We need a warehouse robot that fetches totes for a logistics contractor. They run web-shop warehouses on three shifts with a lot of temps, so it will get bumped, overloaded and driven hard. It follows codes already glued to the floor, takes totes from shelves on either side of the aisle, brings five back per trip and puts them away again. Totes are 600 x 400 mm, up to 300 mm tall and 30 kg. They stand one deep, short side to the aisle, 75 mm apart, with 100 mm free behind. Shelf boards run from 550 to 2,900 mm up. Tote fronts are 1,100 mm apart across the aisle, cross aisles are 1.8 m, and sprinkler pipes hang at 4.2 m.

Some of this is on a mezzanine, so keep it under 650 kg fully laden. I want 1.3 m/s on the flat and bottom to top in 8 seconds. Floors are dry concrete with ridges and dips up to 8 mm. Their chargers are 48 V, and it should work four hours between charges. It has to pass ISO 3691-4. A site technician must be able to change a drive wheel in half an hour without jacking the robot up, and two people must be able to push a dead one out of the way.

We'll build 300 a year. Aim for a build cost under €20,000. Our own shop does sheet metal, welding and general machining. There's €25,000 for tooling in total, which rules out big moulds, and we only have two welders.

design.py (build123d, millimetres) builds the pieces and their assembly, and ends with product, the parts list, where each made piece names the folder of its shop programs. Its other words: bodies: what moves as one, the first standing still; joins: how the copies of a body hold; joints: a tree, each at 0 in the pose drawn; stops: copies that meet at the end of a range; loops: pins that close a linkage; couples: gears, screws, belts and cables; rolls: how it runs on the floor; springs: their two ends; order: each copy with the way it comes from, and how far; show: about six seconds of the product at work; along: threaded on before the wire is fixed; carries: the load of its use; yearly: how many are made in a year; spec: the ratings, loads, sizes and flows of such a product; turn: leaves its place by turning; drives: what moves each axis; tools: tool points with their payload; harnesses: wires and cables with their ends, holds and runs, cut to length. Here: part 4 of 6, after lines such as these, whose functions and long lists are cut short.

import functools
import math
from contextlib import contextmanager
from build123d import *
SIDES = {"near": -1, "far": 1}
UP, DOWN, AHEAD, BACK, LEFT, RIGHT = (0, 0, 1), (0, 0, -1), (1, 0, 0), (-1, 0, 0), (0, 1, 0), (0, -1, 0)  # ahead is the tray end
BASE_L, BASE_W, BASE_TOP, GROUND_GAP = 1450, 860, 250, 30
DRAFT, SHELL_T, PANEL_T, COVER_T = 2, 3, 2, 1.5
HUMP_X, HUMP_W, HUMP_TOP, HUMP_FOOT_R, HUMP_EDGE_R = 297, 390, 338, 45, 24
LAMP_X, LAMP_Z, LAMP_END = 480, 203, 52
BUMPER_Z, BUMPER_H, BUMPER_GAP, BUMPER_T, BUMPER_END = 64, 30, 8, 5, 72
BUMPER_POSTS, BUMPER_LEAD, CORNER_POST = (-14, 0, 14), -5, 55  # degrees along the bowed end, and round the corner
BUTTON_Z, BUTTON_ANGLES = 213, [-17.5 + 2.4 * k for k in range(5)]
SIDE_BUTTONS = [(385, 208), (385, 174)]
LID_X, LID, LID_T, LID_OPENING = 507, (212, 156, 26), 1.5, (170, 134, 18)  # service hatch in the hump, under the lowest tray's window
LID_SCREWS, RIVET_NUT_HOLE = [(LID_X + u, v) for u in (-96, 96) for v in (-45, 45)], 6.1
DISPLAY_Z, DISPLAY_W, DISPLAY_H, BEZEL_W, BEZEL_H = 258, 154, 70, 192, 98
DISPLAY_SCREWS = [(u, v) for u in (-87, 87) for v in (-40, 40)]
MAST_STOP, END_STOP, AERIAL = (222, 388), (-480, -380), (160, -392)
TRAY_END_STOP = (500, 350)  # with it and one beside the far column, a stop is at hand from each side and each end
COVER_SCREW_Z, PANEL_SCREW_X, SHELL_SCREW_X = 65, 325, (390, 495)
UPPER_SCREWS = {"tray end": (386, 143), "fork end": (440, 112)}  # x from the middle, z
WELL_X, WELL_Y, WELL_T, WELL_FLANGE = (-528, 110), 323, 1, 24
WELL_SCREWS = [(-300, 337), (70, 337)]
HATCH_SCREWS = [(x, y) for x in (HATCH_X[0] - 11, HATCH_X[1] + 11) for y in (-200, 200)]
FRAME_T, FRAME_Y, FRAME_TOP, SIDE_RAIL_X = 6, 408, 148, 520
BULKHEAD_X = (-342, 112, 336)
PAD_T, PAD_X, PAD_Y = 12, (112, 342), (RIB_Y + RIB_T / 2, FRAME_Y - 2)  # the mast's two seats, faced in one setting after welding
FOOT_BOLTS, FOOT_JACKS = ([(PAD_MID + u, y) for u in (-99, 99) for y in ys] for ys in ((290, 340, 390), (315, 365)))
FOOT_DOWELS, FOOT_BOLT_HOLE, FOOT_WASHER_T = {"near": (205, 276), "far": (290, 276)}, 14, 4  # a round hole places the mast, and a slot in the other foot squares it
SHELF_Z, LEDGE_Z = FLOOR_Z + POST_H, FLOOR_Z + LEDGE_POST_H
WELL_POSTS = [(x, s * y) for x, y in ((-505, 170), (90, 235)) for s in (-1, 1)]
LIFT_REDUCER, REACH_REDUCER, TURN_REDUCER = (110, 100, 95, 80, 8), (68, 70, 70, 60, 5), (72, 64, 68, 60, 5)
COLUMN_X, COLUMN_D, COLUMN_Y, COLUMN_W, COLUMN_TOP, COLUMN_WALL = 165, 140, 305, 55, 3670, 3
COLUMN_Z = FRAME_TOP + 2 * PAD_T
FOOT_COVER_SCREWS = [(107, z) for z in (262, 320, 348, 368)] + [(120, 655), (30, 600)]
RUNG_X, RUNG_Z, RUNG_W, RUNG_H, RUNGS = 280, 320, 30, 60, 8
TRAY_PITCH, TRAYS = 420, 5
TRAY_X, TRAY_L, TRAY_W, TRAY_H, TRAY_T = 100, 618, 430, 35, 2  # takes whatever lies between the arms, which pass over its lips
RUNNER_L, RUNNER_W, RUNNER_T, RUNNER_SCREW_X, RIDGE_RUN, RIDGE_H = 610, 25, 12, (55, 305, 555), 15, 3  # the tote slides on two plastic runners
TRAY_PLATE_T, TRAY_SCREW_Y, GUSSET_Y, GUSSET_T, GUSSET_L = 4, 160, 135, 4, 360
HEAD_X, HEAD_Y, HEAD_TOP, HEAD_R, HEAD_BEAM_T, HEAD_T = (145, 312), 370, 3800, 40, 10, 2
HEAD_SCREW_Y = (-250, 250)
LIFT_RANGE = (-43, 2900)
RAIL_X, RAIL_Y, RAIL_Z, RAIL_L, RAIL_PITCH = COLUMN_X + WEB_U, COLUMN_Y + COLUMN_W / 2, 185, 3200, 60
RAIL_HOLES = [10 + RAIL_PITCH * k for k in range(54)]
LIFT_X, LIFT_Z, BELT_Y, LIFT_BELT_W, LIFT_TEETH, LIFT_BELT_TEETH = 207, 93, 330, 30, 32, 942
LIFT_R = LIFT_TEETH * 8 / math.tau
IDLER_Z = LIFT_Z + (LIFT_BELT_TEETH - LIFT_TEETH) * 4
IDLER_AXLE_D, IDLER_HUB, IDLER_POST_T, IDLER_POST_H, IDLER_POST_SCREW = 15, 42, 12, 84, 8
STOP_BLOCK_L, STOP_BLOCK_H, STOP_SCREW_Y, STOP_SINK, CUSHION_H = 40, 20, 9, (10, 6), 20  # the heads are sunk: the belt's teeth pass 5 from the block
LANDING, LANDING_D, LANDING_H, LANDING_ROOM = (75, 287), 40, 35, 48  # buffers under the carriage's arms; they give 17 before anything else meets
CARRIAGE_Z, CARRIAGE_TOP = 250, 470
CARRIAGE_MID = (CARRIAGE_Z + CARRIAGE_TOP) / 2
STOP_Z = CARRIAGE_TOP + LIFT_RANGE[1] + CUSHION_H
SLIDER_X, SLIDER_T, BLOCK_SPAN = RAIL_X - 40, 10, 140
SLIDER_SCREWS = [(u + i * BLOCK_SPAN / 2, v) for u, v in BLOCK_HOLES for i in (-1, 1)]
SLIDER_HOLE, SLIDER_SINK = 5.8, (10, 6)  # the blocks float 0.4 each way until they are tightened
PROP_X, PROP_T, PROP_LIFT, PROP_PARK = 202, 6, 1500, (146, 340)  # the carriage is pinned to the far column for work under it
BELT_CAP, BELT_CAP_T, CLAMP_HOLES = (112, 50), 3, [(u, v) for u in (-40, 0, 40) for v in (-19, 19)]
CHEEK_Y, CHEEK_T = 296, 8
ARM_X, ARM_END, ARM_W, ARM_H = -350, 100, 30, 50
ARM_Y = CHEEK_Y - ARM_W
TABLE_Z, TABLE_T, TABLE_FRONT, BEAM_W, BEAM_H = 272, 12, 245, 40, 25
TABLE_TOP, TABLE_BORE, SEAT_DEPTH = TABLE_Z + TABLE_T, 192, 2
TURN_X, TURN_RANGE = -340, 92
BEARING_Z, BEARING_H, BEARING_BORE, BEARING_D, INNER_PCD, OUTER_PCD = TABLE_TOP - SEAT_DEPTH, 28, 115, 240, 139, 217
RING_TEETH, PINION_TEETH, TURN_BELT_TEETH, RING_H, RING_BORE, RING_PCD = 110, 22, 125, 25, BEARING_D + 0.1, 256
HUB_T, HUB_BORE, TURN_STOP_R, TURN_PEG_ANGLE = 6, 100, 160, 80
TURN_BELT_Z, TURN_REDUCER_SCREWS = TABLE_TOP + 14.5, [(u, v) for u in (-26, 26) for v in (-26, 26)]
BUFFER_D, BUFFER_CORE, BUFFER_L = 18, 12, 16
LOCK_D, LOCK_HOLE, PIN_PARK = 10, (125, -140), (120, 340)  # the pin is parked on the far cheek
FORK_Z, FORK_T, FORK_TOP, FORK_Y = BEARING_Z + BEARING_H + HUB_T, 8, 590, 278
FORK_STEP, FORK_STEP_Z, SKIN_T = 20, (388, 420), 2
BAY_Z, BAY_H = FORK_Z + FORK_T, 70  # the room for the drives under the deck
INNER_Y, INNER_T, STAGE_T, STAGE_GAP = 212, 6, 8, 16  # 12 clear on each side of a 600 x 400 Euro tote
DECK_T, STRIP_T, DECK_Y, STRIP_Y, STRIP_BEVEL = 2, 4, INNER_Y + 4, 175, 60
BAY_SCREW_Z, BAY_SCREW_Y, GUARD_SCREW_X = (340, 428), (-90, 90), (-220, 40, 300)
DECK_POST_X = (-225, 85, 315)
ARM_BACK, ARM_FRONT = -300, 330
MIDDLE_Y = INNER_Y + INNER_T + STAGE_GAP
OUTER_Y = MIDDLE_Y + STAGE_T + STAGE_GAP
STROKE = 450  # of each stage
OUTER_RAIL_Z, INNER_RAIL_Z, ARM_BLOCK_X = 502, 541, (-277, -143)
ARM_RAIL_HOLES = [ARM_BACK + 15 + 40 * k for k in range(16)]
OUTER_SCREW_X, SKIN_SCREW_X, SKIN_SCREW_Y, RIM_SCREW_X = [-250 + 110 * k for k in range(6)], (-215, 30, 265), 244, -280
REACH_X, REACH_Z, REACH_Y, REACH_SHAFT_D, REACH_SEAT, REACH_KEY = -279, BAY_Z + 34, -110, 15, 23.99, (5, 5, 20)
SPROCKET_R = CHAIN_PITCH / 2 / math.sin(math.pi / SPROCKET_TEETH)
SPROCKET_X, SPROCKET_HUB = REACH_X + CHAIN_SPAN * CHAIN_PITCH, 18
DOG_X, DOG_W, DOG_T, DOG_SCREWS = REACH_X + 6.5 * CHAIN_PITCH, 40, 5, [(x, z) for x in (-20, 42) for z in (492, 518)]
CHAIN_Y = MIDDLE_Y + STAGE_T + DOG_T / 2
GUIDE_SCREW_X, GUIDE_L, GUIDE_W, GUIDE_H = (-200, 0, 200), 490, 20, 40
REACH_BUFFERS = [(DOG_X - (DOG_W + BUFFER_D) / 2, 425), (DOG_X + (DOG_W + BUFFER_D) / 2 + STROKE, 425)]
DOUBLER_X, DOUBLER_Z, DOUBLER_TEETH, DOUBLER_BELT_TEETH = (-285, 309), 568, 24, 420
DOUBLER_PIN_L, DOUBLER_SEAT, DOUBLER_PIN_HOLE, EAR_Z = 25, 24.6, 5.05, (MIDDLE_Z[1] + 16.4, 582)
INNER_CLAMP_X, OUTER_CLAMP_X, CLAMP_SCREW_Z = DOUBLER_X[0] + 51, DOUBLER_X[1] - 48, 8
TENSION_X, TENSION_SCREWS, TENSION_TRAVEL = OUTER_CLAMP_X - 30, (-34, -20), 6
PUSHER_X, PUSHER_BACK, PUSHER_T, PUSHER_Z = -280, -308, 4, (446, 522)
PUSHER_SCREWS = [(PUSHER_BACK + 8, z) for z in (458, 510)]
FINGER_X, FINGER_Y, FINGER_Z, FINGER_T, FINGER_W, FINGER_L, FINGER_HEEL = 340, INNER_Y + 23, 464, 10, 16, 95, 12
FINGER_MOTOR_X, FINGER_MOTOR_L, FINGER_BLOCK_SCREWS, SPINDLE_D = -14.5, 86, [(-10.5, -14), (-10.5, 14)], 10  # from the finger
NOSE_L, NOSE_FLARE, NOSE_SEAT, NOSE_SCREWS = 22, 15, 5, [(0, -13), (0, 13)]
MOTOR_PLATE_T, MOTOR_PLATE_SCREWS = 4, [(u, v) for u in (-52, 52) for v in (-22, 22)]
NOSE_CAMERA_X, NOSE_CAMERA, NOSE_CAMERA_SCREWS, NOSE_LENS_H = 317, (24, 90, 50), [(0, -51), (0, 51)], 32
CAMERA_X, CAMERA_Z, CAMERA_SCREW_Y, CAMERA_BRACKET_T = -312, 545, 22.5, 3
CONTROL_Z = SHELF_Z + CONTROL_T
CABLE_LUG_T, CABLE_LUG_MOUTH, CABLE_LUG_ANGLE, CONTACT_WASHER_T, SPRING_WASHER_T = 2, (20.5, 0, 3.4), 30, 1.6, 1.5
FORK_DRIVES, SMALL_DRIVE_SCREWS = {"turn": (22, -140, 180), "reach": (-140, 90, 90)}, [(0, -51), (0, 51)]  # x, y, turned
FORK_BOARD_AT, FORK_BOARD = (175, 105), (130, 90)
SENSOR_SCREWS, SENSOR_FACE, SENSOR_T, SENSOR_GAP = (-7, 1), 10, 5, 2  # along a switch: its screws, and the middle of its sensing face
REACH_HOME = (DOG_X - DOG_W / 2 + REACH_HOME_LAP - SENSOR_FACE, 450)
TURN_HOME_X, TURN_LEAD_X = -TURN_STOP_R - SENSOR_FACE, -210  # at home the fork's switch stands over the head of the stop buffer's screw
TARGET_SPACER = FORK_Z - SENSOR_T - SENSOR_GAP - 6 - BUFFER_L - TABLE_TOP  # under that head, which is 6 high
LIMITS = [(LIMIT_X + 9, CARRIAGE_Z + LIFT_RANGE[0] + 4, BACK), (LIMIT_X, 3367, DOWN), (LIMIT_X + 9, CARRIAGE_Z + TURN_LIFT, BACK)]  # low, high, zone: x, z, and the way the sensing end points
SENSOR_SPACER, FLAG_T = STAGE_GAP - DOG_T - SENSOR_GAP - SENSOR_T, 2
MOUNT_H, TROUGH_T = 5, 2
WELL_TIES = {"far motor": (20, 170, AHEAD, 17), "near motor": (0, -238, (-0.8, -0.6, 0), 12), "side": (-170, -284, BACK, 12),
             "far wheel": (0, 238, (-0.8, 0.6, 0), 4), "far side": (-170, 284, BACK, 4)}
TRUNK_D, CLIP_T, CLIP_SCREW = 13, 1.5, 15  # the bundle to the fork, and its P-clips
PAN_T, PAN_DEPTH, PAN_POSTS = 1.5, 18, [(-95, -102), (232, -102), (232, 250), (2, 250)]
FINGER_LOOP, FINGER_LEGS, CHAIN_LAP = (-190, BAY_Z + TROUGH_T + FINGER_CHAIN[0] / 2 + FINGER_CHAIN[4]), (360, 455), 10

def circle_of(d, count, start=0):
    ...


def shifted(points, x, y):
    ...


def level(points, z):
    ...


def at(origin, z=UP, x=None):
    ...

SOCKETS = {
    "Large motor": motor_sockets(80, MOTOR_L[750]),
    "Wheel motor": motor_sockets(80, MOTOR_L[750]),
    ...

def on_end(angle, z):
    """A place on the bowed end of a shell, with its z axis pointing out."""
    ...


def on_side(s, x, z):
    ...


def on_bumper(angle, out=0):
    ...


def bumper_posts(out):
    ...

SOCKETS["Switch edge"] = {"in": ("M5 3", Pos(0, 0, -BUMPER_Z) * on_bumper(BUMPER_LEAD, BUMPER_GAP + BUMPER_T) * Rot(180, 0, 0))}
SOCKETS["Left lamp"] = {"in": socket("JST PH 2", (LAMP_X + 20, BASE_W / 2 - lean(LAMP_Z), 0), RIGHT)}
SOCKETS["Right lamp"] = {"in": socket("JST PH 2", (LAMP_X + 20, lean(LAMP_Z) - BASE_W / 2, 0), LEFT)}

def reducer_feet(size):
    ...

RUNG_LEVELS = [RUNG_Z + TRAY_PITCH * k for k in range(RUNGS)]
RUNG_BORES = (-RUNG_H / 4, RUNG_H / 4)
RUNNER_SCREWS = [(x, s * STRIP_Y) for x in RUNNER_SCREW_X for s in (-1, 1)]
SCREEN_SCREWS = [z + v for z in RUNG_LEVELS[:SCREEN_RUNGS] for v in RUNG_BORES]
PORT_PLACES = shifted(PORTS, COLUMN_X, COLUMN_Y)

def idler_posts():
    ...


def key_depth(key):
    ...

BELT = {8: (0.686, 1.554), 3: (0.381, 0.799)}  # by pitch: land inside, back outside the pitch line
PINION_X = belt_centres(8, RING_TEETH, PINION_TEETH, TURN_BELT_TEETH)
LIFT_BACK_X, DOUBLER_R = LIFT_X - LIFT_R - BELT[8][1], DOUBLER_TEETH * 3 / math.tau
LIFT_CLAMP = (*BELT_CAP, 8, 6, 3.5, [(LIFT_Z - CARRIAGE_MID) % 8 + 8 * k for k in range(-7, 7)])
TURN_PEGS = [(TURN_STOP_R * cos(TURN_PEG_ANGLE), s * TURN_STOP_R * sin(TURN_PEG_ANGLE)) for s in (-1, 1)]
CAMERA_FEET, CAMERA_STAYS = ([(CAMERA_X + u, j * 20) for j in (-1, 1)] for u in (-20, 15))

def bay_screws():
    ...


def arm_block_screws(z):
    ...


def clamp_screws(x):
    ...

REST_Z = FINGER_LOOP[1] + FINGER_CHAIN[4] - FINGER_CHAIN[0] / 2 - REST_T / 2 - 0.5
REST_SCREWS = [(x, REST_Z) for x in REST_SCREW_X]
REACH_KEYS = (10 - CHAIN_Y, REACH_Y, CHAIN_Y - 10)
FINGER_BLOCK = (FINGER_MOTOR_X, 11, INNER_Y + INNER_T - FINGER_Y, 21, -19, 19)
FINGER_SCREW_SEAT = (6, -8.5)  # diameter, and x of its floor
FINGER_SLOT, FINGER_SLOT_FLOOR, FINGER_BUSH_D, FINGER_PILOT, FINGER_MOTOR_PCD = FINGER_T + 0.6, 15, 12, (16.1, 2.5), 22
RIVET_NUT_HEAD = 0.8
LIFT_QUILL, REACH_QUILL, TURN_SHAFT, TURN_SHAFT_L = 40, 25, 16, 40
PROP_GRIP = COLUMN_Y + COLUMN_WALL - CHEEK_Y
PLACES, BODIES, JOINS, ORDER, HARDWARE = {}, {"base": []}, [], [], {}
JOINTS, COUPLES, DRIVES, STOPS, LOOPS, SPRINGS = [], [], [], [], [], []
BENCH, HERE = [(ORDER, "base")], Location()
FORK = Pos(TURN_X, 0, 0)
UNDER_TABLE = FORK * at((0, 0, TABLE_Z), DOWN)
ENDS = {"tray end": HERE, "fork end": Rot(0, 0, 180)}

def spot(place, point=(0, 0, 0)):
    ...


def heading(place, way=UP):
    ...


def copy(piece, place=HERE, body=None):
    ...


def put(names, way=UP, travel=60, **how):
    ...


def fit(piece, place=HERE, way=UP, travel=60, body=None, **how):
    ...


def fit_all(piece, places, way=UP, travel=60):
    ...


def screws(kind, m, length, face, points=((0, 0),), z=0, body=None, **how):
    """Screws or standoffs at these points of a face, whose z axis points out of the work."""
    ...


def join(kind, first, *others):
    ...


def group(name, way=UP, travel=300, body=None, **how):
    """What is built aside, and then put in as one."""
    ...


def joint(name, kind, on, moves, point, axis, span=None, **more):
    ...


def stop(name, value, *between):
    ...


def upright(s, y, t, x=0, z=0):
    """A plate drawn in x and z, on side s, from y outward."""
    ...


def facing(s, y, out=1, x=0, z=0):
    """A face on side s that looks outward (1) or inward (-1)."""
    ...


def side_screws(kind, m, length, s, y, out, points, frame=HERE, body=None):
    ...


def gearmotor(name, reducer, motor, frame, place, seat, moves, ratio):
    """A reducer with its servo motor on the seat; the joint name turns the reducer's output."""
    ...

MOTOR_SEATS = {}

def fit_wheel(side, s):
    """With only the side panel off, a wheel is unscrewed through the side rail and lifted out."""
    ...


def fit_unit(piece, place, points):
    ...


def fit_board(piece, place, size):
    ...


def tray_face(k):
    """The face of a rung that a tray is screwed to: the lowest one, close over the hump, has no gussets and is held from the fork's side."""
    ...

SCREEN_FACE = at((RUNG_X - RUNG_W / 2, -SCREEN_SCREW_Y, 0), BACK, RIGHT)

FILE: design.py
def build_mast():
    for k, (side, (x, y)) in enumerate(FOOT_DOWELS.items(), 1):
        join("press", f"Mast pad-{k}", fit("Dowel", Pos(x, SIDES[side] * y, FRAME_TOP + 2)))
    with group("mast", UP, 150):
        fit("Near column", Pos(COLUMN_X, -COLUMN_Y, COLUMN_Z))
        fit_all("Rung", [at((RUNG_X, 0, z), (0, -1, 0)) for z in RUNG_LEVELS], (0, 1, 0))
        fit_all("Slot nut", [SCREEN_FACE * Pos(0, z, -2.2) for z in SCREEN_SCREWS], LEFT, 600)
        for j in (-1, 1):
            fit_all("Slot nut", [Pos(0, j * TRAY_SCREW_Y, v) * tray_face(k) * Pos(0, 0, -2.2) for k in range(TRAYS) for v in RUNG_BORES], (0, 1, 0), 500)
        fit("Far column", Pos(COLUMN_X, COLUMN_Y, COLUMN_Z), (0, 1, 0))
        for s in (-1, 1):
            side_screws("Cap screw", 8, 20, s, COLUMN_Y + COLUMN_WALL, 1, [(RUNG_X, z + v) for z in RUNG_LEVELS for v in RUNG_BORES])
            BENCH[-1][0][-1]["travel"] = COLUMN_W + 25
            web = at((RAIL_X, s * RAIL_Y, RAIL_Z), BACK, UP)
            fit("Lift rail", web, BACK)
            screws("Cap screw", 5, 16, web, [(z, 0) for z in RAIL_HOLES], 9)  # the near rail is set to a straight edge, the far one parallel to it by a gauge carriage
            fit("Mast foot", Pos(0, 0, COLUMN_Z - PAD_T) if s > 0 else Pos(0, 0, COLUMN_Z) * Rot(180, 0, 0), DOWN)
            screws("Cap screw", 8, 30, at((0, 0, COLUMN_Z - PAD_T), DOWN), [(x, -s * y) for x, y in PORT_PLACES])
            fit("Mast foot cover", upright(s, COLUMN_Y + COLUMN_W, COVER_T, COLUMN_X), (0, s, 0))
            side_screws("Button screw", 3, 5, s, COLUMN_Y + COLUMN_W + COVER_T, 1, shifted(FOOT_COVER_SCREWS, COLUMN_X, 0))
        for x, z, way in LIMITS:
            fit_sensor(at((x, -COLUMN_Y, z), LEFT, way), 8)
    for s in (-1, 1):
        screws("Set screw", 8, PAD_T, Pos(0, 0, COLUMN_Z), [(x, s * y) for x, y in FOOT_JACKS])  # they jack the column plumb to 1 at its head; shim foil then fills the gap
        fit_all("Foot washer", [Pos(x, s * y, COLUMN_Z) for x, y in FOOT_BOLTS])
        screws("Cap screw", 10, 30, Pos(0, 0, COLUMN_Z), [(x, s * y) for x, y in FOOT_BOLTS], FOOT_WASHER_T)
        fit("Landing buffer", Pos(LANDING[0], s * LANDING[1], COLUMN_Z))


def fit_sensor(place, length, piece="Proximity switch"):
    fit(piece, place, heading(place), 12)
    screws("Countersunk screw", 3, length, place, [(x, 0) for x in SENSOR_SCREWS], SENSOR_T)


def fit_buffer(place, target=False):
    """With target, the screw's head stands proud for a switch to sense."""
    _, rubber = put([copy("Buffer core", place), copy("Buffer", place)], heading(place))
    if target:
        fit("Target spacer", place * Pos(0, 0, BUFFER_L), heading(place))
        screws("Cap screw", 6, 30, place, z=BUFFER_L + TARGET_SPACER)
    else:
        screws("Button screw", 6, 25, place, z=BUFFER_L)
    return rubber


STOP_BUTTON = ["Stop button", "Stop button head"]


def fit_control(pieces, place, t):
    put([copy(piece, place) for piece in pieces], heading(place))
    fit("Panel nut", place * Pos(0, 0, -t), heading(place, DOWN), 50)


def build_well():
    """Returns the holds under it."""
    with group("well", UP, 100):
        well = fit("Well")
        holds = {name: {**mount(well, (x, y, SHELF_Z), DOWN, way, d), "after": well} for name, (x, y, way, d) in WELL_TIES.items()}
        join("press", well, *fit_all("Clinch nut", [at((x, s * y, BASE_TOP - PANEL_T - WELL_T), DOWN) for x, y in WELL_SCREWS for s in (-1, 1)], DOWN, 10))
        join("press", well, *fit_all("Clinch nut", [at(p, DOWN) for p in level(HATCH_SCREWS, SHELF_Z)], DOWN, 10))
    fit("Battery hatch", Pos(0, 0, SHELF_Z + WELL_T))
    screws("Button screw", 4, 6, Pos(0, 0, SHELF_Z + 2 * WELL_T), HATCH_SCREWS)
    fit("Middle cover", path=[[0, 0, 2], [-40, 0, 0], [0, 0, 4], [-180, 0, 0], [0, 0, 100]])
    screws("Button screw", 6, 12, Pos(0, 0, SHELF_Z + WELL_T), WELL_POSTS[:2])
    screws("Button screw", 6, 12, Pos(0, 0, SHELF_Z + WELL_T + COVER_T), WELL_POSTS[2:])
    return holds


def build_skin():
    for side, s in SIDES.items():
        fit_wheel(side, s)
        with group(f"{side} side panel", (0, s, 0), 140):
            fit(f"{side.title()} side panel")
            fit_control(STOP_BUTTON, Pos(MAST_STOP[0], s * MAST_STOP[1], BASE_TOP), PANEL_T)
            if s < 0:
                fit("Aerial", Pos(*AERIAL, BASE_TOP))
                fit("Aerial nut", at((*AERIAL, BASE_TOP - PANEL_T), DOWN), DOWN, 15)
        screws("Button screw", 5, 8, on_side(s, 0, COVER_SCREW_Z), [(i * PANEL_SCREW_X, 0) for i in (-1, 1)], PANEL_T - SHELL_T)
        screws("Button screw", 4, 6, Pos(0, 0, BASE_TOP), [(x, s * y) for x, y in WELL_SCREWS])
    for k, s in enumerate(SIDES.values(), 1):
        join("glue", f"Mast foot cover-{k}", fit("Stop legend", facing(s, COLUMN_Y + COLUMN_W + COVER_T, 1, MAST_STOP[0], BASE_TOP + 60), UP))
    for name, end in ENDS.items():
        with group(f"{name} shell", UP, 330):
            shell = fit(f"{name.capitalize()} shell", end)
            join("glue", shell, *[fit(piece, end * Pos(0, 0, LAMP_Z), heading(end, (0.4, s, 0)), 30) for piece, s in (("Right lamp", -1), ("Left lamp", 1))])
            if end is HERE:
                window = on_end(0, DISPLAY_Z)
                fit("Display", window, heading(window, DOWN), 30)
                fit("Display bezel", window, heading(window), 30)
                screws("Countersunk screw", 3, 16, window, DISPLAY_SCREWS, 3)
                for angle in BUTTON_ANGLES:
                    fit_control(["Push button"], on_end(angle, BUTTON_Z), SHELL_T + 0.1)
                for x, z in SIDE_BUTTONS:
                    fit_control(["Push button"], on_side(-1, x, z), SHELL_T)
                fit_control(STOP_BUTTON, Pos(*TRAY_END_STOP, BASE_TOP), SHELL_T)
                join("crimp", shell, *fit_all("Rivet nut", [Pos(x, y, HUMP_TOP) for x, y in LID_SCREWS], UP, 15))
                wire_shell(shell)
            else:
                fit_control(STOP_BUTTON, Pos(*END_STOP, BASE_TOP), SHELL_T)
        for s in (-1, 1):
            screws("Button screw", 5, 8, end * on_side(s, 0, COVER_SCREW_Z), [(-s * x, 0) for x in SHELL_SCREW_X])
            screws("Button screw", 5, 8, end * on_side(s, *UPPER_SCREWS[name]))
        for post in bumper_posts(BUMPER_GAP - 25):
            fit("Bumper spacer", end * post, heading(end * post), 30)
        bar = fit("Bumper bar", end * Pos(0, 0, BUMPER_Z), heading(end, AHEAD), 200)
        for post in bumper_posts(BUMPER_GAP + BUMPER_T):
            screws("Button screw", 5, 35, end * post)
        lead = end * on_bumper(BUMPER_LEAD, BUMPER_GAP + BUMPER_T + 1)
        fit("Lead bush", lead * Rot(180, 0, 0), heading(lead), 20)
        join("snap", bar, fit("Switch edge", end * Pos(0, 0, BUMPER_Z), heading(end, AHEAD), 200))  # peels off to bare the screws
    lid = Pos(0, 0, HUMP_TOP + RIVET_NUT_HEAD)
    fit("Service lid", lid)
    screws("Button screw", 4, 10, lid, LID_SCREWS, LID_T)


def build_carriage():
    with group("carriage", UP, COLUMN_TOP - CARRIAGE_Z + 20, "carriage"):
        plate = fit("Carriage plate", FORK * Pos(0, 0, TABLE_Z))
        beam = fit("Carriage beam", at((TURN_X + TABLE_FRONT + BEAM_W / 2, ARM_Y, TABLE_Z + BEAM_H / 2), (0, -1, 0)), AHEAD)
        faces = [at((SLIDER_X + SLIDER_T, s * RAIL_Y, CARRIAGE_MID), BACK, (0, 0, s)) for s in (-1, 1)]
        join("weld", plate, beam)
        for s, face in zip((-1, 1), faces):
            arm = fit("Carriage arm", at((ARM_X, s * (ARM_Y + ARM_W / 2), CARRIAGE_Z + ARM_H / 2), AHEAD, (0, 1, 0)), (0, s, 0))
            cheek = fit("Carriage cheek", upright(s, CHEEK_Y, CHEEK_T), (0, s, 0))
            join("weld", arm, plate, beam, cheek)
            join("weld", cheek, fit("Slider", face, (0, s, 0)))
        join("weld", "Carriage cheek-1", fit("Switch flag", upright(-1, COLUMN_Y - SENSOR_T - SENSOR_GAP - FLAG_T, FLAG_T), AHEAD))  # TIG; bent to set its gap
        join("weld", "Carriage cheek-2", fit("Prop lug", upright(1, CHEEK_Y, PROP_T, PROP_X, CARRIAGE_MID), AHEAD))
        for face in faces:
            fit_all("Lift block", [face * Pos(i * BLOCK_SPAN / 2, 0, -30) for i in (-1, 1)], AHEAD)
            screws("Cap screw", 5, 10, face, SLIDER_SCREWS, SLIDER_T - SLIDER_SINK[1])
        table, seat = FORK * Pos(0, 0, TABLE_TOP), FORK * Pos(0, 0, BEARING_Z)
        put([copy("Turning bearing outer", seat), copy("Turning bearing inner", seat, "fork")])
        screws("Cap screw", 8, 30, seat, circle_of(OUTER_PCD, 12), BEARING_H - 8.6)
        fit("Ring pulley", table)
        screws("Countersunk screw", 5, 25, table * Rot(180, 0, 0), circle_of(RING_PCD, 6, -15), TABLE_T)
        fit_buffer(table * Pos(-TURN_STOP_R, 0), target=True)
        screws("Standoff", 4, PAN_DEPTH, UNDER_TABLE, [(x, -y) for x, y in PAN_POSTS])
    joint("lift", "slide", "base", "carriage", (RAIL_X, 0, CARRIAGE_MID), UP, LIFT_RANGE)
    stop("lift", LIFT_RANGE[0], "Carriage arm-1", "Landing buffer-1")
    stop("lift", LIFT_RANGE[1], "Slider-1", "Cushion-1")


def build_head():
    for s in (-1, 1):
        seat = Pos(RAIL_X, s * RAIL_Y, STOP_Z)
        fit("Stop block", seat, BACK)
        screws("Cap screw", 5, 45, seat * at((STOP_SINK[1] - STOP_BLOCK_L, 0, STOP_BLOCK_H / 2), BACK, UP), [(0, j * STOP_SCREW_Y) for j in (-1, 1)])
        fit("Cushion", seat * at((-30, 0, 0), DOWN), DOWN, 15)
    beam, foot = Pos(0, 0, COLUMN_TOP), COLUMN_TOP + HEAD_BEAM_T
    with group("head", UP, 100):
        fit("Head beam", beam)
        fit_all("Idler post", [at((LIFT_X, y, foot), (0, -1, 0)) for y in idler_posts()])
        screws("Countersunk screw", 5, 20, at((LIFT_X, 0, COLUMN_TOP), DOWN), [(i * IDLER_POST_SCREW, y) for i in (-1, 1) for y in idler_posts()])
    screws("Cap screw", 8, 30, beam, [(x, s * y) for x, y in PORT_PLACES for s in (-1, 1)], HEAD_BEAM_T)
    for k, (side, s) in enumerate(SIDES.items(), 1):
        axle, idler = at((LIFT_X, s * BELT_Y, IDLER_Z), (0, 1, 0), UP), f"{side} lift idler"
        put([copy("Lift idler hub", axle), copy("Lift idler", axle, idler)], UP, 110)
        fit("Idler axle", axle, (0, s, 0), 80)
        screws("Cap screw", 6, 40, Pos(LIFT_X, 0, foot + IDLER_POST_H), [(0, y) for y in idler_posts() if y * s > 0])
        joint(idler, "hinge", "base", idler, spot(axle), (0, 1, 0))
        fit("Lift clamp", at((SLIDER_X - LIFT_CLAMP[2], s * BELT_Y, CARRIAGE_MID), BACK, UP), BACK, body="carriage")
        belt = fit("Lift belt", at((LIFT_X, s * BELT_Y, IDLER_Z), (0, 1, 0), DOWN), in_place="threaded")
        back = at((LIFT_BACK_X, s * BELT_Y, CARRIAGE_MID), BACK, UP)
        fit("Belt cap", back, BACK, body="carriage")
        screws("Cap screw", 5, 20, back, CLAMP_HOLES, 3, "carriage")
        COUPLES.append({"follows": "lift shaft", "drive": "lift", "ratio": math.degrees(1 / LIFT_R), "between": [f"Lift pulley-{k}", f"Lift clamp-{k}"], "belt": belt})
        COUPLES.append({"follows": idler, "drive": "lift shaft", "between": [f"Lift idler-{k}", f"Lift pulley-{k}"], "belt": belt})
    pin = fit("Locking pin", facing(1, CHEEK_Y + TABLE_T, 1, *PIN_PARK), LEFT, body="carriage")
    join("snap", "Carriage cheek-2", pin)  # parked; for transport it goes up through carriage plate and fork plate
    join("snap", "Carriage cheek-2", fit("Prop pin", facing(1, CHEEK_Y + PROP_GRIP, 1, *PROP_PARK), LEFT, 22, "carriage"))  # parked; in use it goes through the prop lug into the column
    with group("head cover", UP, 140):
        cover = fit("Head cover", beam)
        join("weld", cover, *[fit("Head end cap", beam * upright(s, HEAD_Y, HEAD_T), (0, s, 0)) for s in (-1, 1)])  # TIG
    for x, way in zip(HEAD_X, (BACK, AHEAD)):
        screws("Button screw", 4, 10, at((x, 0, COLUMN_TOP + HEAD_BEAM_T / 2), way, (0, 1, 0)), [(y, 0) for y in HEAD_SCREW_Y])


def build_turn_drive():
    plate, body = FORK * Pos(PINION_X, 0, BAY_Z), "turn pulley"
    case, pulley = plate * Pos(0, 0, MOTOR_PLATE_T + TURN_REDUCER[1] / 2), FORK * Pos(PINION_X, 0, TURN_BELT_Z)
    with group("turn drive", UP, 80):
        by = gearmotor(body, "Turn", "Turn", 60, case * Rot(0, 0, -90), case * at((0, -TURN_REDUCER[2], 0), (0, 1, 0), DOWN), body, 30)
        PLACES["Turn reducer output"][-1] = case
        fit("Motor plate", plate, DOWN)
        screws("Button screw", 5, 12, plate * Rot(180, 0, 0), TURN_REDUCER_SCREWS)
        fit("Turn pulley", pulley, DOWN, body=body)
        screws("Set screw", 5, 10, pulley * at((-TURN_SHAFT / 2 - 10, 0, 18.5), BACK), body=body)
    screws("Button screw", 5, 12, plate, MOTOR_PLATE_SCREWS, MOTOR_PLATE_T)
    joint(body, "hinge", "fork", body, spot(pulley), UP)
    DRIVES.append({"joint": "turn", "by": by, "rated": 70, "peak": 150, "speed": 90, "brake": True})


def build_reach_drive():
    axle, body = FORK * at((REACH_X, 0, REACH_Z), (0, 1, 0)), "reach shaft"
    keys = [FORK * at((REACH_X + REACH_SHAFT_D / 2 - key_depth(REACH_KEY), y, REACH_Z), AHEAD, (0, 1, 0)) for y in REACH_KEYS]
    with group("reach drive", UP, 80):
        seat = FORK * at((REACH_X + REACH_REDUCER[2], REACH_Y, REACH_Z), BACK, UP)
        by = gearmotor(body, "Reach", "Reach", 60, FORK * at((REACH_X, REACH_Y, REACH_Z), (0, -1, 0)), seat, body, 15)
        with group("reach shaft", (0, 1, 0), 220, body):
            fit("Reach shaft", axle)
            fit("Reach key", keys[1], AHEAD)
        for s in (-1, 1):
            fit("Reach key", keys[s + 1], AHEAD, 10, body)
            fit("Drive sprocket", FORK * facing(s, CHAIN_Y, 1, REACH_X, REACH_Z), (0, s, 0), body=body)
            screws("Set screw", 5, 10, FORK * Pos(REACH_X, s * (CHAIN_Y - 16), REACH_Z + REACH_SHAFT_D / 2 + 10), body=body)
    screws("Button screw", 5, 16, FORK * at((REACH_X, REACH_Y, FORK_Z), DOWN), reducer_feet(REACH_REDUCER))
    joint(body, "hinge", "fork", body, spot(axle), (0, 1, 0))
    DRIVES.append({"joint": "reach", "by": by, "rated": 330, "peak": 370, "speed": 250, "brake": True})  # half of it at the tote; on its locked shock absorbers the robot bears twice that at the top shelf


def fit_arm_rail(s, y, z):
    face = FORK * facing(s, y, -1, 0, z)
    fit("Arm rail", face, (0, -s, 0))
    screws("Cap screw", 3, 12, face, [(x, 0) for x in ARM_RAIL_HOLES], 5.5)


def fit_arm_blocks(s, y, z):
    fit_all("Arm block", [FORK * facing(s, y, -1, x, z) for x in ARM_BLOCK_X], (0, s, 0))


def build_finger(side, s):
    finger, pivot = f"{side} finger", FORK * Pos(FINGER_X, s * FINGER_Y, FINGER_Z)
    with group(finger, (0, s, 0), 50):
        holder = fit("Finger block", pivot * Rot(90 - 90 * s, 0, 0))
        join("press", holder, *[fit("Finger bush", pivot * at((i * FINGER_SLOT / 2, 0, 0), (i, 0, 0)), (i, 0, 0), 20) for i in (-1, 1)])
        face, across = pivot * at((FINGER_MOTOR_X, 0, 0), AHEAD, DOWN), pivot * Plane.YZ.location
        fit("Finger", across, UP, body=finger)
        fit("Finger spindle", across, AHEAD, 30, finger)
        by = put([copy("Finger motor", face), copy("Finger motor shaft", face, finger)], BACK, 30)
        screws("Cap screw", 3, 10, across, circle_of(FINGER_MOTOR_PCD, 2), FINGER_SCREW_SEAT[1])
        screws("Set screw", 4, 8, pivot * at((0, 0, -10.5), DOWN), body=finger)
        fit("Arm nose", pivot * Rot(90 - 90 * s, 0, 0), AHEAD, 20)
        screws("Cap screw", 3, 10, across, NOSE_SCREWS, FINGER_BLOCK[1] + NOSE_SEAT)
    side_screws("Countersunk screw", 4, 12, s, INNER_Y, -1, shifted(FINGER_BLOCK_SCREWS, FINGER_X, FINGER_Z), FORK)
    joint(finger, "hinge", "inner stage", finger, spot(pivot), (s, 0, 0), (0, 90))
    DRIVES.append({"joint": finger, "by": by, "rated": 0.6, "peak": 1.2, "speed": 300})


def build_arm(side, s, k):
    inward, middle, sprocket_body = (0, -s, 0), f"{side} middle stage", f"{side} idler sprocket"
    belt_y = MIDDLE_Y + STAGE_T / 2
    with group(f"{side} arm", (0, s, 0), 80):
        outer = fit("Outer section", FORK * upright(s, OUTER_Y, STAGE_T))
        seat = FORK * facing(s, OUTER_Y - 1.5, 1, REACH_X, REACH_Z)
        join("press", outer, put([copy("Reach bearing outer", seat), copy("Reach bearing inner", seat, "reach shaft")], inward)[0])
        fit_arm_rail(s, OUTER_Y, OUTER_RAIL_Z)
        fit("Chain guide", FORK * facing(s, OUTER_Y, -1, 0, REACH_Z), inward)
        side_screws("Countersunk screw", 4, 25, s, OUTER_Y - GUIDE_W, -1, [(x, REACH_Z) for x in GUIDE_SCREW_X], FORK)
        home = FORK * facing(s, OUTER_Y, -1, *REACH_HOME)
        fit_all("Sensor spacer", [home * Pos(x, 0) for x in SENSOR_SCREWS], inward)
        fit_sensor(home * Pos(0, 0, SENSOR_SPACER), 16, "Arm switch")
        with group(middle, AHEAD, 660, middle):
            fit("Middle section", FORK * upright(s, MIDDLE_Y, STAGE_T))
            fit_arm_rail(s, MIDDLE_Y, INNER_RAIL_Z)
            fit_arm_blocks(s, OUTER_Y, OUTER_RAIL_Z)
            side_screws("Cap screw", 3, 12, s, MIDDLE_Y, -1, arm_block_screws(OUTER_RAIL_Z), FORK)
            dog = fit("Chain dog", FORK * upright(s, MIDDLE_Y + STAGE_T, DOG_T, DOG_X), (0, s, 0))
            side_screws("Cap screw", 4, 12, s, MIDDLE_Y, -1, shifted(DOG_SCREWS, DOG_X, 0), FORK)
            wheels = [f"{side} {end} doubler" for end in ("rear", "front")]
            axles = [FORK * Pos(x, s * belt_y, DOUBLER_Z) for x in DOUBLER_X]
            idlers = [fit("Doubler idler", place, way, body=body) for place, way, body in zip(axles, (BACK, AHEAD), wheels)]
            fit_all("Doubler pin", [place * Pos(0, 0, EAR_Z[1] - DOUBLER_SEAT - DOUBLER_Z) for place in axles])  # each tightens on its shoulder, with its head clear of the ear
            belt = fit("Doubler belt", axles[0], in_place="wound")
        axle = FORK * facing(s, CHAIN_Y, 1, SPROCKET_X, REACH_Z)
        _, idler = put([copy("Idler sprocket hub", axle), copy("Idler sprocket", axle, sprocket_body)], inward)
        side_screws("Cap screw", 8, 35, s, OUTER_Y + STAGE_T, 1, [(SPROCKET_X, REACH_Z)], FORK)
        fit("Lock nut", FORK * facing(s, OUTER_Y - SPROCKET_HUB, -1, SPROCKET_X, REACH_Z), inward)
        buffers = [fit_buffer(FORK * facing(s, OUTER_Y, -1, *p)) for p in REACH_BUFFERS]
        fit("Belt block", FORK * facing(s, OUTER_Y, -1, OUTER_CLAMP_X, DOUBLER_Z))
        fixed = fit("Doubler clamp", FORK * facing(s, belt_y + DOUBLER_R - BELT[3][0], 1, OUTER_CLAMP_X, DOUBLER_Z))
        side_screws("Cap screw", 3, 22, s, OUTER_Y + STAGE_T, 1, clamp_screws(OUTER_CLAMP_X), FORK)
        fit("Tension block", FORK * facing(s, OUTER_Y, -1, TENSION_X, DOUBLER_Z))
        side_screws("Cap screw", 5, 16, s, OUTER_Y + STAGE_T, 1, [(TENSION_X + x, DOUBLER_Z) for x in TENSION_SCREWS], FORK)
        drawn = fit("Doubler clamp", FORK * facing(s, belt_y + DOUBLER_R - BELT[3][0], 1, TENSION_X, DOUBLER_Z))
        side_screws("Cap screw", 3, 14, s, OUTER_Y, 1, clamp_screws(TENSION_X), FORK)
        with group(f"{side} inner stage", AHEAD, 660, "inner stage"):
            fit(f"{side.title()} inner section", FORK * upright(s, INNER_Y, INNER_T))
            fit_arm_blocks(s, MIDDLE_Y, INNER_RAIL_Z)
            side_screws("Countersunk screw", 3, 10, s, INNER_Y, -1, arm_block_screws(INNER_RAIL_Z), FORK)
            fit("Chain rest", FORK * facing(s, INNER_Y + INNER_T, 1, 0, REST_Z), (0, s, 0))
            side_screws("Countersunk screw", 3, 12, s, INNER_Y, -1, REST_SCREWS, FORK)
            build_finger(side, s)
        fit("Belt block", FORK * facing(s, INNER_Y + INNER_T, 1, INNER_CLAMP_X, DOUBLER_Z), body="inner stage")
        moving = fit("Doubler clamp", FORK * facing(s, belt_y - DOUBLER_R + BELT[3][0], -1, INNER_CLAMP_X, DOUBLER_Z), body="inner stage")
        side_screws("Countersunk screw", 3, 20, s, INNER_Y, -1, clamp_screws(INNER_CLAMP_X), FORK, "inner stage")
    screws("Countersunk screw", 4, 16, FORK * at((0, s * (OUTER_Y + STAGE_T / 2), FORK_Z), DOWN), [(x, 0) for x in OUTER_SCREW_X])
    chain = fit("Chain", FORK * facing(s, CHAIN_Y, 1, REACH_X, REACH_Z), in_place="wound")
    slide, feed = "reach" if s < 0 else middle, math.radians(SPROCKET_R)
    joint(slide, "slide", "fork", middle, spot(FORK, (0, 0, DOUBLER_Z)), AHEAD, (0, STROKE) if s < 0 else None)
    joint(sprocket_body, "hinge", "fork", sprocket_body, spot(FORK, (SPROCKET_X, s * CHAIN_Y, REACH_Z)), (0, 1, 0))
    for body, place in zip(wheels, axles):
        joint(body, "hinge", middle, body, spot(place), (0, 0, s))
    if s < 0:
        joint("inner stage", "slide", middle, "inner stage", spot(FORK, (0, 0, DOUBLER_Z)), AHEAD)
        for value, buffer in zip((0, STROKE), buffers):
            stop(slide, value, dog, buffer)
    else:
        COUPLES.append({"follows": slide, "drive": "reach", "ratio": 1, "between": [idlers[0], moving], "belt": belt})  # its own chain draws it from the common shaft
    COUPLES.append({"follows": "reach shaft", "drive": slide, "ratio": 1 / feed, "between": [f"Drive sprocket-{k}", dog], "belt": chain})
    COUPLES.append({"follows": sprocket_body, "drive": "reach shaft", "between": [idler, f"Drive sprocket-{k}"], "belt": chain})
    COUPLES.extend({"follows": "inner stage", "drive": "reach", "ratio": 1, "between": [moving, end], "belt": belt} for end in (fixed, drawn))
    COUPLES.append({"follows": wheels[1], "drive": wheels[0], "between": idlers[::-1], "belt": belt})  # the belt turns both as the arm runs out

def build_fork():
    bay, under = FORK * Pos(0, 0, BAY_Z), FORK * at((0, 0, FORK_Z), DOWN)
    posts = [(x, s * STRIP_Y) for x in DECK_POST_X for s in (-1, 1)]
    # The safety controller lets the fork leave home only with both arms in and the carriage above the zone switch, clear of a hand on the stop button.
    joint("turn", "hinge", "carriage", "fork", (TURN_X, 0, BEARING_Z + BEARING_H / 2), UP, (-TURN_RANGE, TURN_RANGE))
    fit("Hub ring", FORK * Pos(0, 0, FORK_Z - HUB_T), body="fork")
    belt = fit("Turn belt", FORK * Pos(0, 0, TURN_BELT_Z), body="fork")  # endless: it lies round the ring, and the fork's pulley comes down into its loop
    with group("fork", UP, 200, "fork"):
        fit("Fork plate", FORK * Pos(0, 0, FORK_Z))
        screws("Standoff", 8, 25, under, TURN_PEGS)  # they meet the buffer at 94 degrees
        build_turn_drive()
        build_reach_drive()
        for k, (side, s) in enumerate(SIDES.items(), 1):
            build_arm(side, s, k)
        fit_sensor(under * Pos(TURN_HOME_X, 0), 10, "Arm switch")
        fit("Pusher", FORK, UP, 160, "inner stage")
        for s in (-1, 1):
            side_screws("Button screw", 4, 10, s, INNER_Y - PUSHER_T, -1, PUSHER_SCREWS, FORK, "inner stage")
        for x, y, turned in FORK_DRIVES.values():
            fit_unit("Small servo drive", bay * Pos(x, y) * Rot(0, 0, turned), SMALL_DRIVE_SCREWS)
        fit_board("Fork board", bay * Pos(*FORK_BOARD_AT), FORK_BOARD)
        fit_unit("Nose camera", bay * Pos(NOSE_CAMERA_X, 0), NOSE_CAMERA_SCREWS)  # sees the shelf's mark and the slot from under a tote
        fit("Camera bracket", FORK, UP, 100)
        screws("Cap screw", 4, 10, bay, CAMERA_FEET, 3)
        eye = FORK * at((CAMERA_X, 0, CAMERA_Z), AHEAD, (0, 1, 0))
        fit("Fork camera", eye, AHEAD)
        screws("Button screw", 3, 6, eye * Rot(180, 0, 0), [(j * CAMERA_SCREW_Y, 0) for j in (-1, 1)], 3)
        screws("Standoff", 4, BAY_H, bay, posts)
        wire_fork()
        with group("fork cover", BACK, 700):
            back = fit("Fork back cover", FORK * Pos(0, 0, FORK_Z - SKIN_T))
            join("weld", back, *[fit(f"{side.title()} fork cover", FORK, AHEAD) for side in SIDES], fit("Fork rim", FORK * Pos(0, 0, FORK_TOP - SKIN_T)))  # TIG, ground flush
        screws("Button screw", 4, 10, under, [(x, s * SKIN_SCREW_Y) for x in SKIN_SCREW_X for s in (-1, 1)], SKIN_T)
        screws("Button screw", 4, 10, FORK, [(RIM_SCREW_X, s * (OUTER_Y + STAGE_T / 2)) for s in (-1, 1)], FORK_TOP)
        screws("Button screw", 3, 5, FORK, CAMERA_STAYS, FORK_TOP)
        front = FORK * Plane.YZ.offset(ARM_FRONT).location
        fit("Bay cover", front, AHEAD)
        screws("Button screw", 4, 10, front, bay_screws(), SKIN_T)
        for s in (-1, 1):
            fit("Arm guard", FORK * Pos(0, 0, FORK_TOP - SKIN_T / 2) * Rot(90 - 90 * s, 0, 0))
            screws("Button screw", 4, 10, FORK, [(x, s * (OUTER_Y + STAGE_T / 2)) for x in GUARD_SCREW_X], FORK_TOP)
    screws("Cap screw", 8, 30, bay, circle_of(INNER_PCD, 12), body="fork")
    COUPLES.append({"follows": "turn pulley", "drive": "turn", "between": ["Turn pulley-1", "Ring pulley-1"], "belt": belt})
    deck = bay * Pos(0, 0, BAY_H)
    fit("Deck", deck, AHEAD, 660, "fork")
    put([copy("Deck strip", deck * Pos(0, s * STRIP_Y, DECK_T), "fork") for s in (-1, 1)], UP, 30)
    screws("Countersunk screw", 4, 12, deck, posts, DECK_T + STRIP_T, "fork")


def build_trays():
    for k in range(TRAYS):
        face, top = tray_face(k), RUNG_LEVELS[k] + RUNG_H / 2
        with group(f"tray {k + 1}", UP, 80):
            tray, plate = fit("Tray", Pos(TRAY_X, 0, top)), fit("Tray plate", face, DOWN)
            join("weld", tray, plate)  # TIG, stitched
            for s in (-1, 1) if k else ():
                join("weld", fit("Tray gusset", upright(s, GUSSET_Y, GUSSET_T, RUNG_X + RUNG_W / 2 + TRAY_PLATE_T, top), DOWN), tray, plate)
            join("press", tray, *fit_all("Clinch nut", [at((TRAY_X + x, y, top), DOWN) for x, y in RUNNER_SCREWS], DOWN, 10))
            fit_all("Tray runner", [Pos(TRAY_X, s * STRIP_Y, top + TRAY_T) for s in (-1, 1)])
            screws("Countersunk screw", 4, 16, Pos(TRAY_X, 0, top + TRAY_T), RUNNER_SCREWS, RUNNER_T)
        for s in (-1, 1):
            sideways = {} if k else {"path": [heading(face, (0, 0, 14)), heading(face, (s * 65, 0, 0)), [0, 0, 100]]}
            screws("Button screw", 6, 12, face, [(s * TRAY_SCREW_Y, j * RUNG_H / 4) for j in (-1, 1)], TRAY_PLATE_T, **sideways)


# ---------------------------------------------------------------- wiring
# 48 V, 70 A: battery (70 A fuse) > isolator > the fuse block's live bus > contactor > its switched bus > wheel and lift drives (25 A each) and fork (10 A).
# The live bus also has the converter (7.5 A) and the service socket (20 A), where an outside supply raises the fork off a dead battery, with the isolator open.
# 24 V, 10 A: converter > main board (6.3 A) > computer, and through 2 A to safety controller, scanners, lamps, the mast's switches and contactor coil.
# 24 V standing logic, 1.5 A: main board > the logic inputs of all five drives and, up the trunk, the fork's controller, finger encoders, switches and nose camera.
# It does not pass the contactor, so through a stop every node stays on the bus and the fingers keep their counts.
# Fork: the trunk brings 48 V to the fork board, which passes it to the turn and reach drives and, through 2 A, makes 24 V, 2 x 1 A for the fingers.
# Each servo motor has a motor cable and a screened cable for encoder and brake to its drive; the finger motors hang on the fork board's bridges.
# The lift's drive also releases the shaft brake, and drops it at each halt and whenever the motor loses its load.
# Each wheel's drive shuts its shock absorber's valve from its second brake output while the robot stands for a pick.
# Four stop buttons, scanners and switch edges go to the safety controller. It drops HALT at once, on which all five drives ramp down (the wheels at 1 m/s2),
# and 1.6 s later the two relays that feed STO1, STO2 and the contactor: stop category 1. Neither computer nor board controller can hold them in.
# The six position switches are wired straight to it. Each gives 24 V only in its safe state, so a broken or grounded lead stops the robot, and each is checked against its drive's encoder.
# It stops a lift that passes LIMIT1 or LIMIT2, travel without ARMS1, ARMS2 and HOME, and, without ZONE, a fork that leaves HOME or a lift faster than 100 mm/s.
# CAN joins computer, safety controller, battery, drives, nose camera and both boards, each of which ends the trunk with 120 ohms. Floor and fork camera take power over Ethernet, the display over USB.

HARNESSES, PINOUT = [], {"Main board": {}, "Fork board": {}}
COLOURS = ["brown", "white", "green", "yellow", "grey", "pink", "blue", "violet", "orange", "grey-pink", "red-blue", "white-green", "brown-green"]
AUX, LOGIC = "+24V_AUX", "+24V_LOGIC"
BUS, MAST_SWITCHES, FORK_SWITCHES = ["CANH", "CANL", "STO1", "STO2", "HALT", LOGIC, "GND"], {"low": "LIMIT1", "high": "LIMIT2", "zone": "ZONE"}, {"turn": "HOME", "near": "ARMS1", "far": "ARMS2"}
FORK_BUS = [*BUS, LOGIC, "GND", *FORK_SWITCHES.values()]
SAFETY = [AUX, "GND", "COIL1", "COIL2", "HALT", "RESTART", "CANH", "CANL", *[net.format(k) for net in ("TEST{}", "LOOP{}", "EDGE{}", "OSSD{}A", "OSSD{}B", "FIELD{}", "FEEDBACK{}") for k in (1, 2)]]
THIN, MAIN_LEAD, ETHERNET = "AWG24", ("25 mm2 flex", 70), {"kind": "Cat6", "d": 5.6, "amps": 0.2}


@contextmanager
def before(name, body="base", steps=ORDER):
    """What is fitted just ahead of this copy."""
    BENCH.append(([], body))
    yield
    k = next(k for k, step in enumerate(steps) if name in step.get("put", ()))
    steps[k:k] = BENCH.pop()[0]


def port(unit, name="in", **more):
    piece, k = unit.rsplit("-", 1)
    plug, mouth = SOCKETS[piece][name]
    mouth = PLACES[piece][int(k) - 1] * mouth
    return {"on": unit, "by": plug, "at": spot(mouth), "out": heading(mouth), "row": heading(mouth, AHEAD), **more}


def header(board, ref, nets=()):
    PINOUT[board][ref] = list(nets)
    return {"board": f"{board}-1", "ref": ref}


def colour(net, k):
    return "red" if net[0] == "+" else "black" if net == "GND" else COLOURS[k % len(COLOURS)]


def wires(a, b, nets, size, amps, first=0):
    return [[net, f"{a}.{first + k}", f"{b}.{k}", f"{size} {colour(net, first + k)}", amps] for k, net in enumerate(nets, 1)]


def cable(kind, a, b, nets, amps, first=0):
    return {"kind": f"{len(nets)}x{kind}", "from": a, "to": b, "cores": [[net, str(first + k), str(k), colour(net, k), amps] for k, net in enumerate(nets, 1)]}


def pins(plug, nets):
    """Gives these nets the next free pins of a board's header."""
    taken = PINOUT[plug["board"][:-2]][plug["ref"]]
    taken += nets
    return len(taken) - len(nets)


def fan(plug, branches):
    return [wire for end, nets in branches.items() for wire in wires("board", end, nets, THIN, 0.1, pins(plug, nets))]


def sensor_leads(plug, signals):
    return [cable("0.14 cable", "board", end, nets, 0.02, pins(plug, nets)) for end, signal in signals.items() for nets in [[AUX, signal, "GND"]]]


def stop_contacts(k):
    """The nets of one stop button; the four are in series in both channels."""
    links = ["TEST{}", "STOP{}A", "STOP{}B", "STOP{}C", "LOOP{}"]
    return [link.format(channel) for channel in (1, 2) for link in links[k - 1:k + 1]]


def valve_lead():
    return cable("0.25 cable", "drive", "valve", ["VALVE+", "VALVE-"], 0.2)


def guard_leads(plug, k):
    """From the scanner and the switch edge of one end."""
    leads = {"field": [AUX, "GND", f"OSSD{k}A", f"OSSD{k}B", "FIELD1", "FIELD2"], "edge": [f"EDGE{k}", "GND"]}
    return [cable("0.14 cable", "board", end, nets, 0.2, pins(plug, nets)) for end, nets in leads.items()]


def mount(host, point, normal, along, d, body=None):
    name = fit("Tie mount", at(point, normal, along), normal, 4, body)
    join("glue", host, name)
    return {"tie": name, "at": spot(at(point, normal), (0, 0, MOUNT_H + d / 2)), "along": list(along)}


def wall_tie(k, y, d, way=BACK):
    edge = Pos(BULKHEAD_X[k - 1] + FRAME_T / 2, y, FRAME_TOP)
    with before("Control plate-1"):
        name = fit("Edge clip", edge, UP, 40)
    join("clamp", f"Bulkhead-{k}", name)
    return {"tie": name, "at": spot(edge, (0, 0, MOUNT_H + d / 2)), "along": list(way)}


def clip(place, length, body=None):
    name = fit("Cable clip", place, heading(place), 12, body)
    screws("Button screw", 3, length, place, [(0, CLIP_SCREW)], 2 * CLIP_T, body)
    return {"by": name, "at": spot(place, (0, 0, TRUNK_D / 2 + CLIP_T)), "along": heading(place, AHEAD)}


def fit_energy_chain(name, size, end, place, faces, bodies, lengths, way, detours=((), ())):
    """Returns the holds in its moving and its fixed end."""
    ends = [copy(f"{name} chain end", face, body) for face, body in zip(faces, bodies)]
    for trough, face, body, length, detour in zip(ends, faces, bodies, lengths, detours):
        put([trough], path=[heading(face, (0, 0, 4)), *detour])
        screws("Countersunk screw", end[1], length, face, [(x, 0) for x in end[2]], TROUGH_T, body)
    fit(f"{name} energy chain", place, way, in_place="opened")
    return [{"by": trough, "at": spot(face, (end[0] - 4, 0, TROUGH_T + size[1] / 2)), "along": heading(face, BACK)} for trough, face in zip(ends, faces)]


def in_chain(size, legs, end, apex):
    return {"via": ["fixed", round(sum(legs) + math.pi * size[4] + 2 * (end[0] - 4 - CHAIN_LAP)), apex, "moving"], "chain": True}


def sleeved(*via):
    return {"via": list(via), "cover": "braid"}


def harness(name, after, ends, runs, holds=None, **leads):
    HARNESSES.append({"name": name, "after": after, "ends": ends, "holds": holds or {}, "runs": runs, **leads})


def motor_harness(name, after, drive, size, amps, hold, runs):
    motor = MOTOR_SEATS[name][0]
    signals = ["+5V", "GND", "DATA+", "DATA-", "CLOCK+", "CLOCK-", "BRAKE+", "BRAKE-"]
    ends = {"motor": port(motor, "motor"), "encoder": port(motor, "encoder"), "phases": port(drive, "motor"), "feedback": port(drive, "encoder")}
    leads = {"wires": wires("phases", "motor", "UVW", size, amps), "cables": [cable("0.14 screened cable", "feedback", "encoder", signals, 0.4)]}
    if hold:
        harness(f"{name.capitalize()} motor", after, ends, runs, {"tie": hold}, **leads)
    else:
        for run, kind in zip(runs, leads):
            harness(f"{name.capitalize()} {run[0]}", after, {end: ends[end] for end in (run[0], run[-1])}, [run], **{kind: leads[kind]})


def wire_power(well):
    done, fuses, plate = "Main board-1", "Fuse block-1", "Control plate-1"
    harness("Battery", done, {"battery": port("Battery-1", "main"), "isolator": port("Isolator-1"), "minus": port(fuses, "minus")},
            [["battery", 70, "well"], ["well", 101, "rear"], ["rear", 226, "front"], ["front", 145, (380, 186, 185), (385, 168, 220), "minus"], ["front", 225, (378, 202, 190), (388, 250, 222), (425, 275, 220), "isolator"]],
            {"well": well["far motor"], "rear": wall_tie(2, 170, 17, AHEAD), "front": wall_tie(3, 170, 17, AHEAD)},
            wires=wires("battery", "isolator", ["+BAT"], *MAIN_LEAD) + wires("battery", "minus", ["GND"], *MAIN_LEAD, 1))
    harness("Isolator", done, {"isolator": port("Isolator-1", "out"), "fuses": port(fuses, "feed")}, [["isolator", 165, (505, 150, 222), "fuses"]], wires=wires("isolator", "fuses", ["+48V_ON"], *MAIN_LEAD))
    for pole, bus, net in (("in", "live", "+48V_ON"), ("out", "switched", "+48V")):
        harness(f"Contactor {pole}", done, {"contactor": port("Contactor-1", pole), "fuses": port(fuses, bus)}, [["contactor", 62, "fuses"]], wires=wires("contactor", "fuses", [net], *MAIN_LEAD))
    harness("Service socket", done, {"socket": port("Service socket-1", pitch=8), "fuses": port(fuses, "service", pitch=8)}, [["socket", 43, "fuses"]], wires=wires("socket", "fuses", ["+48V_ON", "GND"], "4 mm2 flex", 16))
    ends = {side: {"on": f"Contact sleeve-{k}", "drawn": f"Cable lug-{k}", "by": "ring M6", "at": spot(lug, CABLE_LUG_MOUTH), "out": heading(lug, AHEAD), "row": list(UP)}
            for k, (side, lug) in enumerate(zip(SIDES, PLACES["Cable lug"]), 1)}
    harness("Charging", done, {"battery": port("Battery-1", "charge"), **ends}, [["battery", 84, "near"], ["battery", 84, "far"]],
            wires=[["+CHARGE", "battery.1", "near.1", "10 mm2 flex red", 28], ["GND", "battery.2", "far.1", "10 mm2 flex black", 28]])
    ways = {"near": ["fuses", 210, (345, 10, 200), (348, -95, 200), "drive"], "lift": ["fuses", 74, "drive"], "far": ["fuses", 115, (342, 148, 212), "drive"]}
    for k, (name, way) in enumerate(ways.items(), 1):
        harness(f"{name.title()} drive supply", done, {"fuses": port(fuses, name, pitch=8), "drive": port(f"Large servo drive-{k}", "supply")}, [way], wires=wires("fuses", "drive", ["+48V", "GND"], "AWG10 silicone", 18))
    harness("Converter", done, {"fuses": port(fuses, "converter", pitch=8), "converter": port("Converter-1", pitch=6)}, [["fuses", 155, (510, 110, 203), (520, 170, 214), "converter"]], wires=wires("fuses", "converter", ["+48V_ON", "GND"], "AWG16", 5.5))
    supply, coil = ["+24V_IN", "GND"], ["STO2", "CONTACTOR"]
    harness("Logic supply", done, {"board": header("Main board", "J1", supply), "driver": header("Main board", "J3", coil), "converter": port("Converter-1", "out", pitch=6), "coil": port("Contactor-1", "coil", pitch=10)},
            [["board", 255, (485, -110, 256), (518, -20, 240), "tie"], ["driver", 260, (468, -110, 252), (514, -20, 236), "tie"], ["tie", 125, (524, 140, 200), "converter"], ["tie", 180, (492, 135, 198), (497, 195, 202), "coil"]],
            {"tie": mount(plate, (521, 60, CONTROL_Z), UP, LEFT, 5)}, wires=wires("board", "converter", supply, "AWG16", 4) + wires("driver", "coil", coil, "AWG20", 0.2))
    harness("Braking resistor", done, {"drive": port("Large servo drive-2", "chopper", pitch=6), "resistor": port("Braking resistor-1", pitch=8)},
            [["drive", 260, (170, 62, 198), (205, 118, 172), "tie"], ["tie", 135, (362, 130, 130), (358, 122, 70), "resistor"]],
            {"tie": wall_tie(3, 132, 6, AHEAD)}, wires=wires("drive", "resistor", ["CHOPPER+", "CHOPPER-"], "AWG16 silicone", 6))
    harness("Lift brake", done, {"drive": port("Large servo drive-2", "brake", pitch=6), "brake": port("Lift brake-1", pitch=3)}, [["brake", 185, (165, -105, 150), (165, -62, 198), "drive"]],
            wires=wires("drive", "brake", ["SHAFT_BRAKE+", "SHAFT_BRAKE-"], "AWG20", 1.3))
    motor_harness("near wheel", done, "Large servo drive-1", "AWG12 silicone", 19, wall_tie(2, -130, 12, AHEAD),
                  [["motor", 105, (62, -112, 160), "tie"], ["encoder", 135, (55, -95, 162), "tie"], ["tie", 100, "phases"], ["tie", 130, "feedback"]])
    motor_harness("far wheel", done, "Large servo drive-3", "AWG12 silicone", 19, wall_tie(2, 130, 12, AHEAD),
                  [["motor", 105, (68, 118, 163), "tie"], ["encoder", 125, (65, 92, 163), "tie"], ["tie", 105, "phases"], ["tie", 100, "feedback"]])
    motor_harness("lift shaft", done, "Large servo drive-2", "AWG12 silicone", 19, wall_tie(3, 100, 12),
                  [["motor", 130, (398, 82, 152), "tie"], ["encoder", 170, (420, 88, 152), "tie"], ["tie", 285, (190, 85, 168), (148, 50, 186), "phases"], ["tie", 345, (180, 85, 164), (130, 30, 184), "feedback"]])
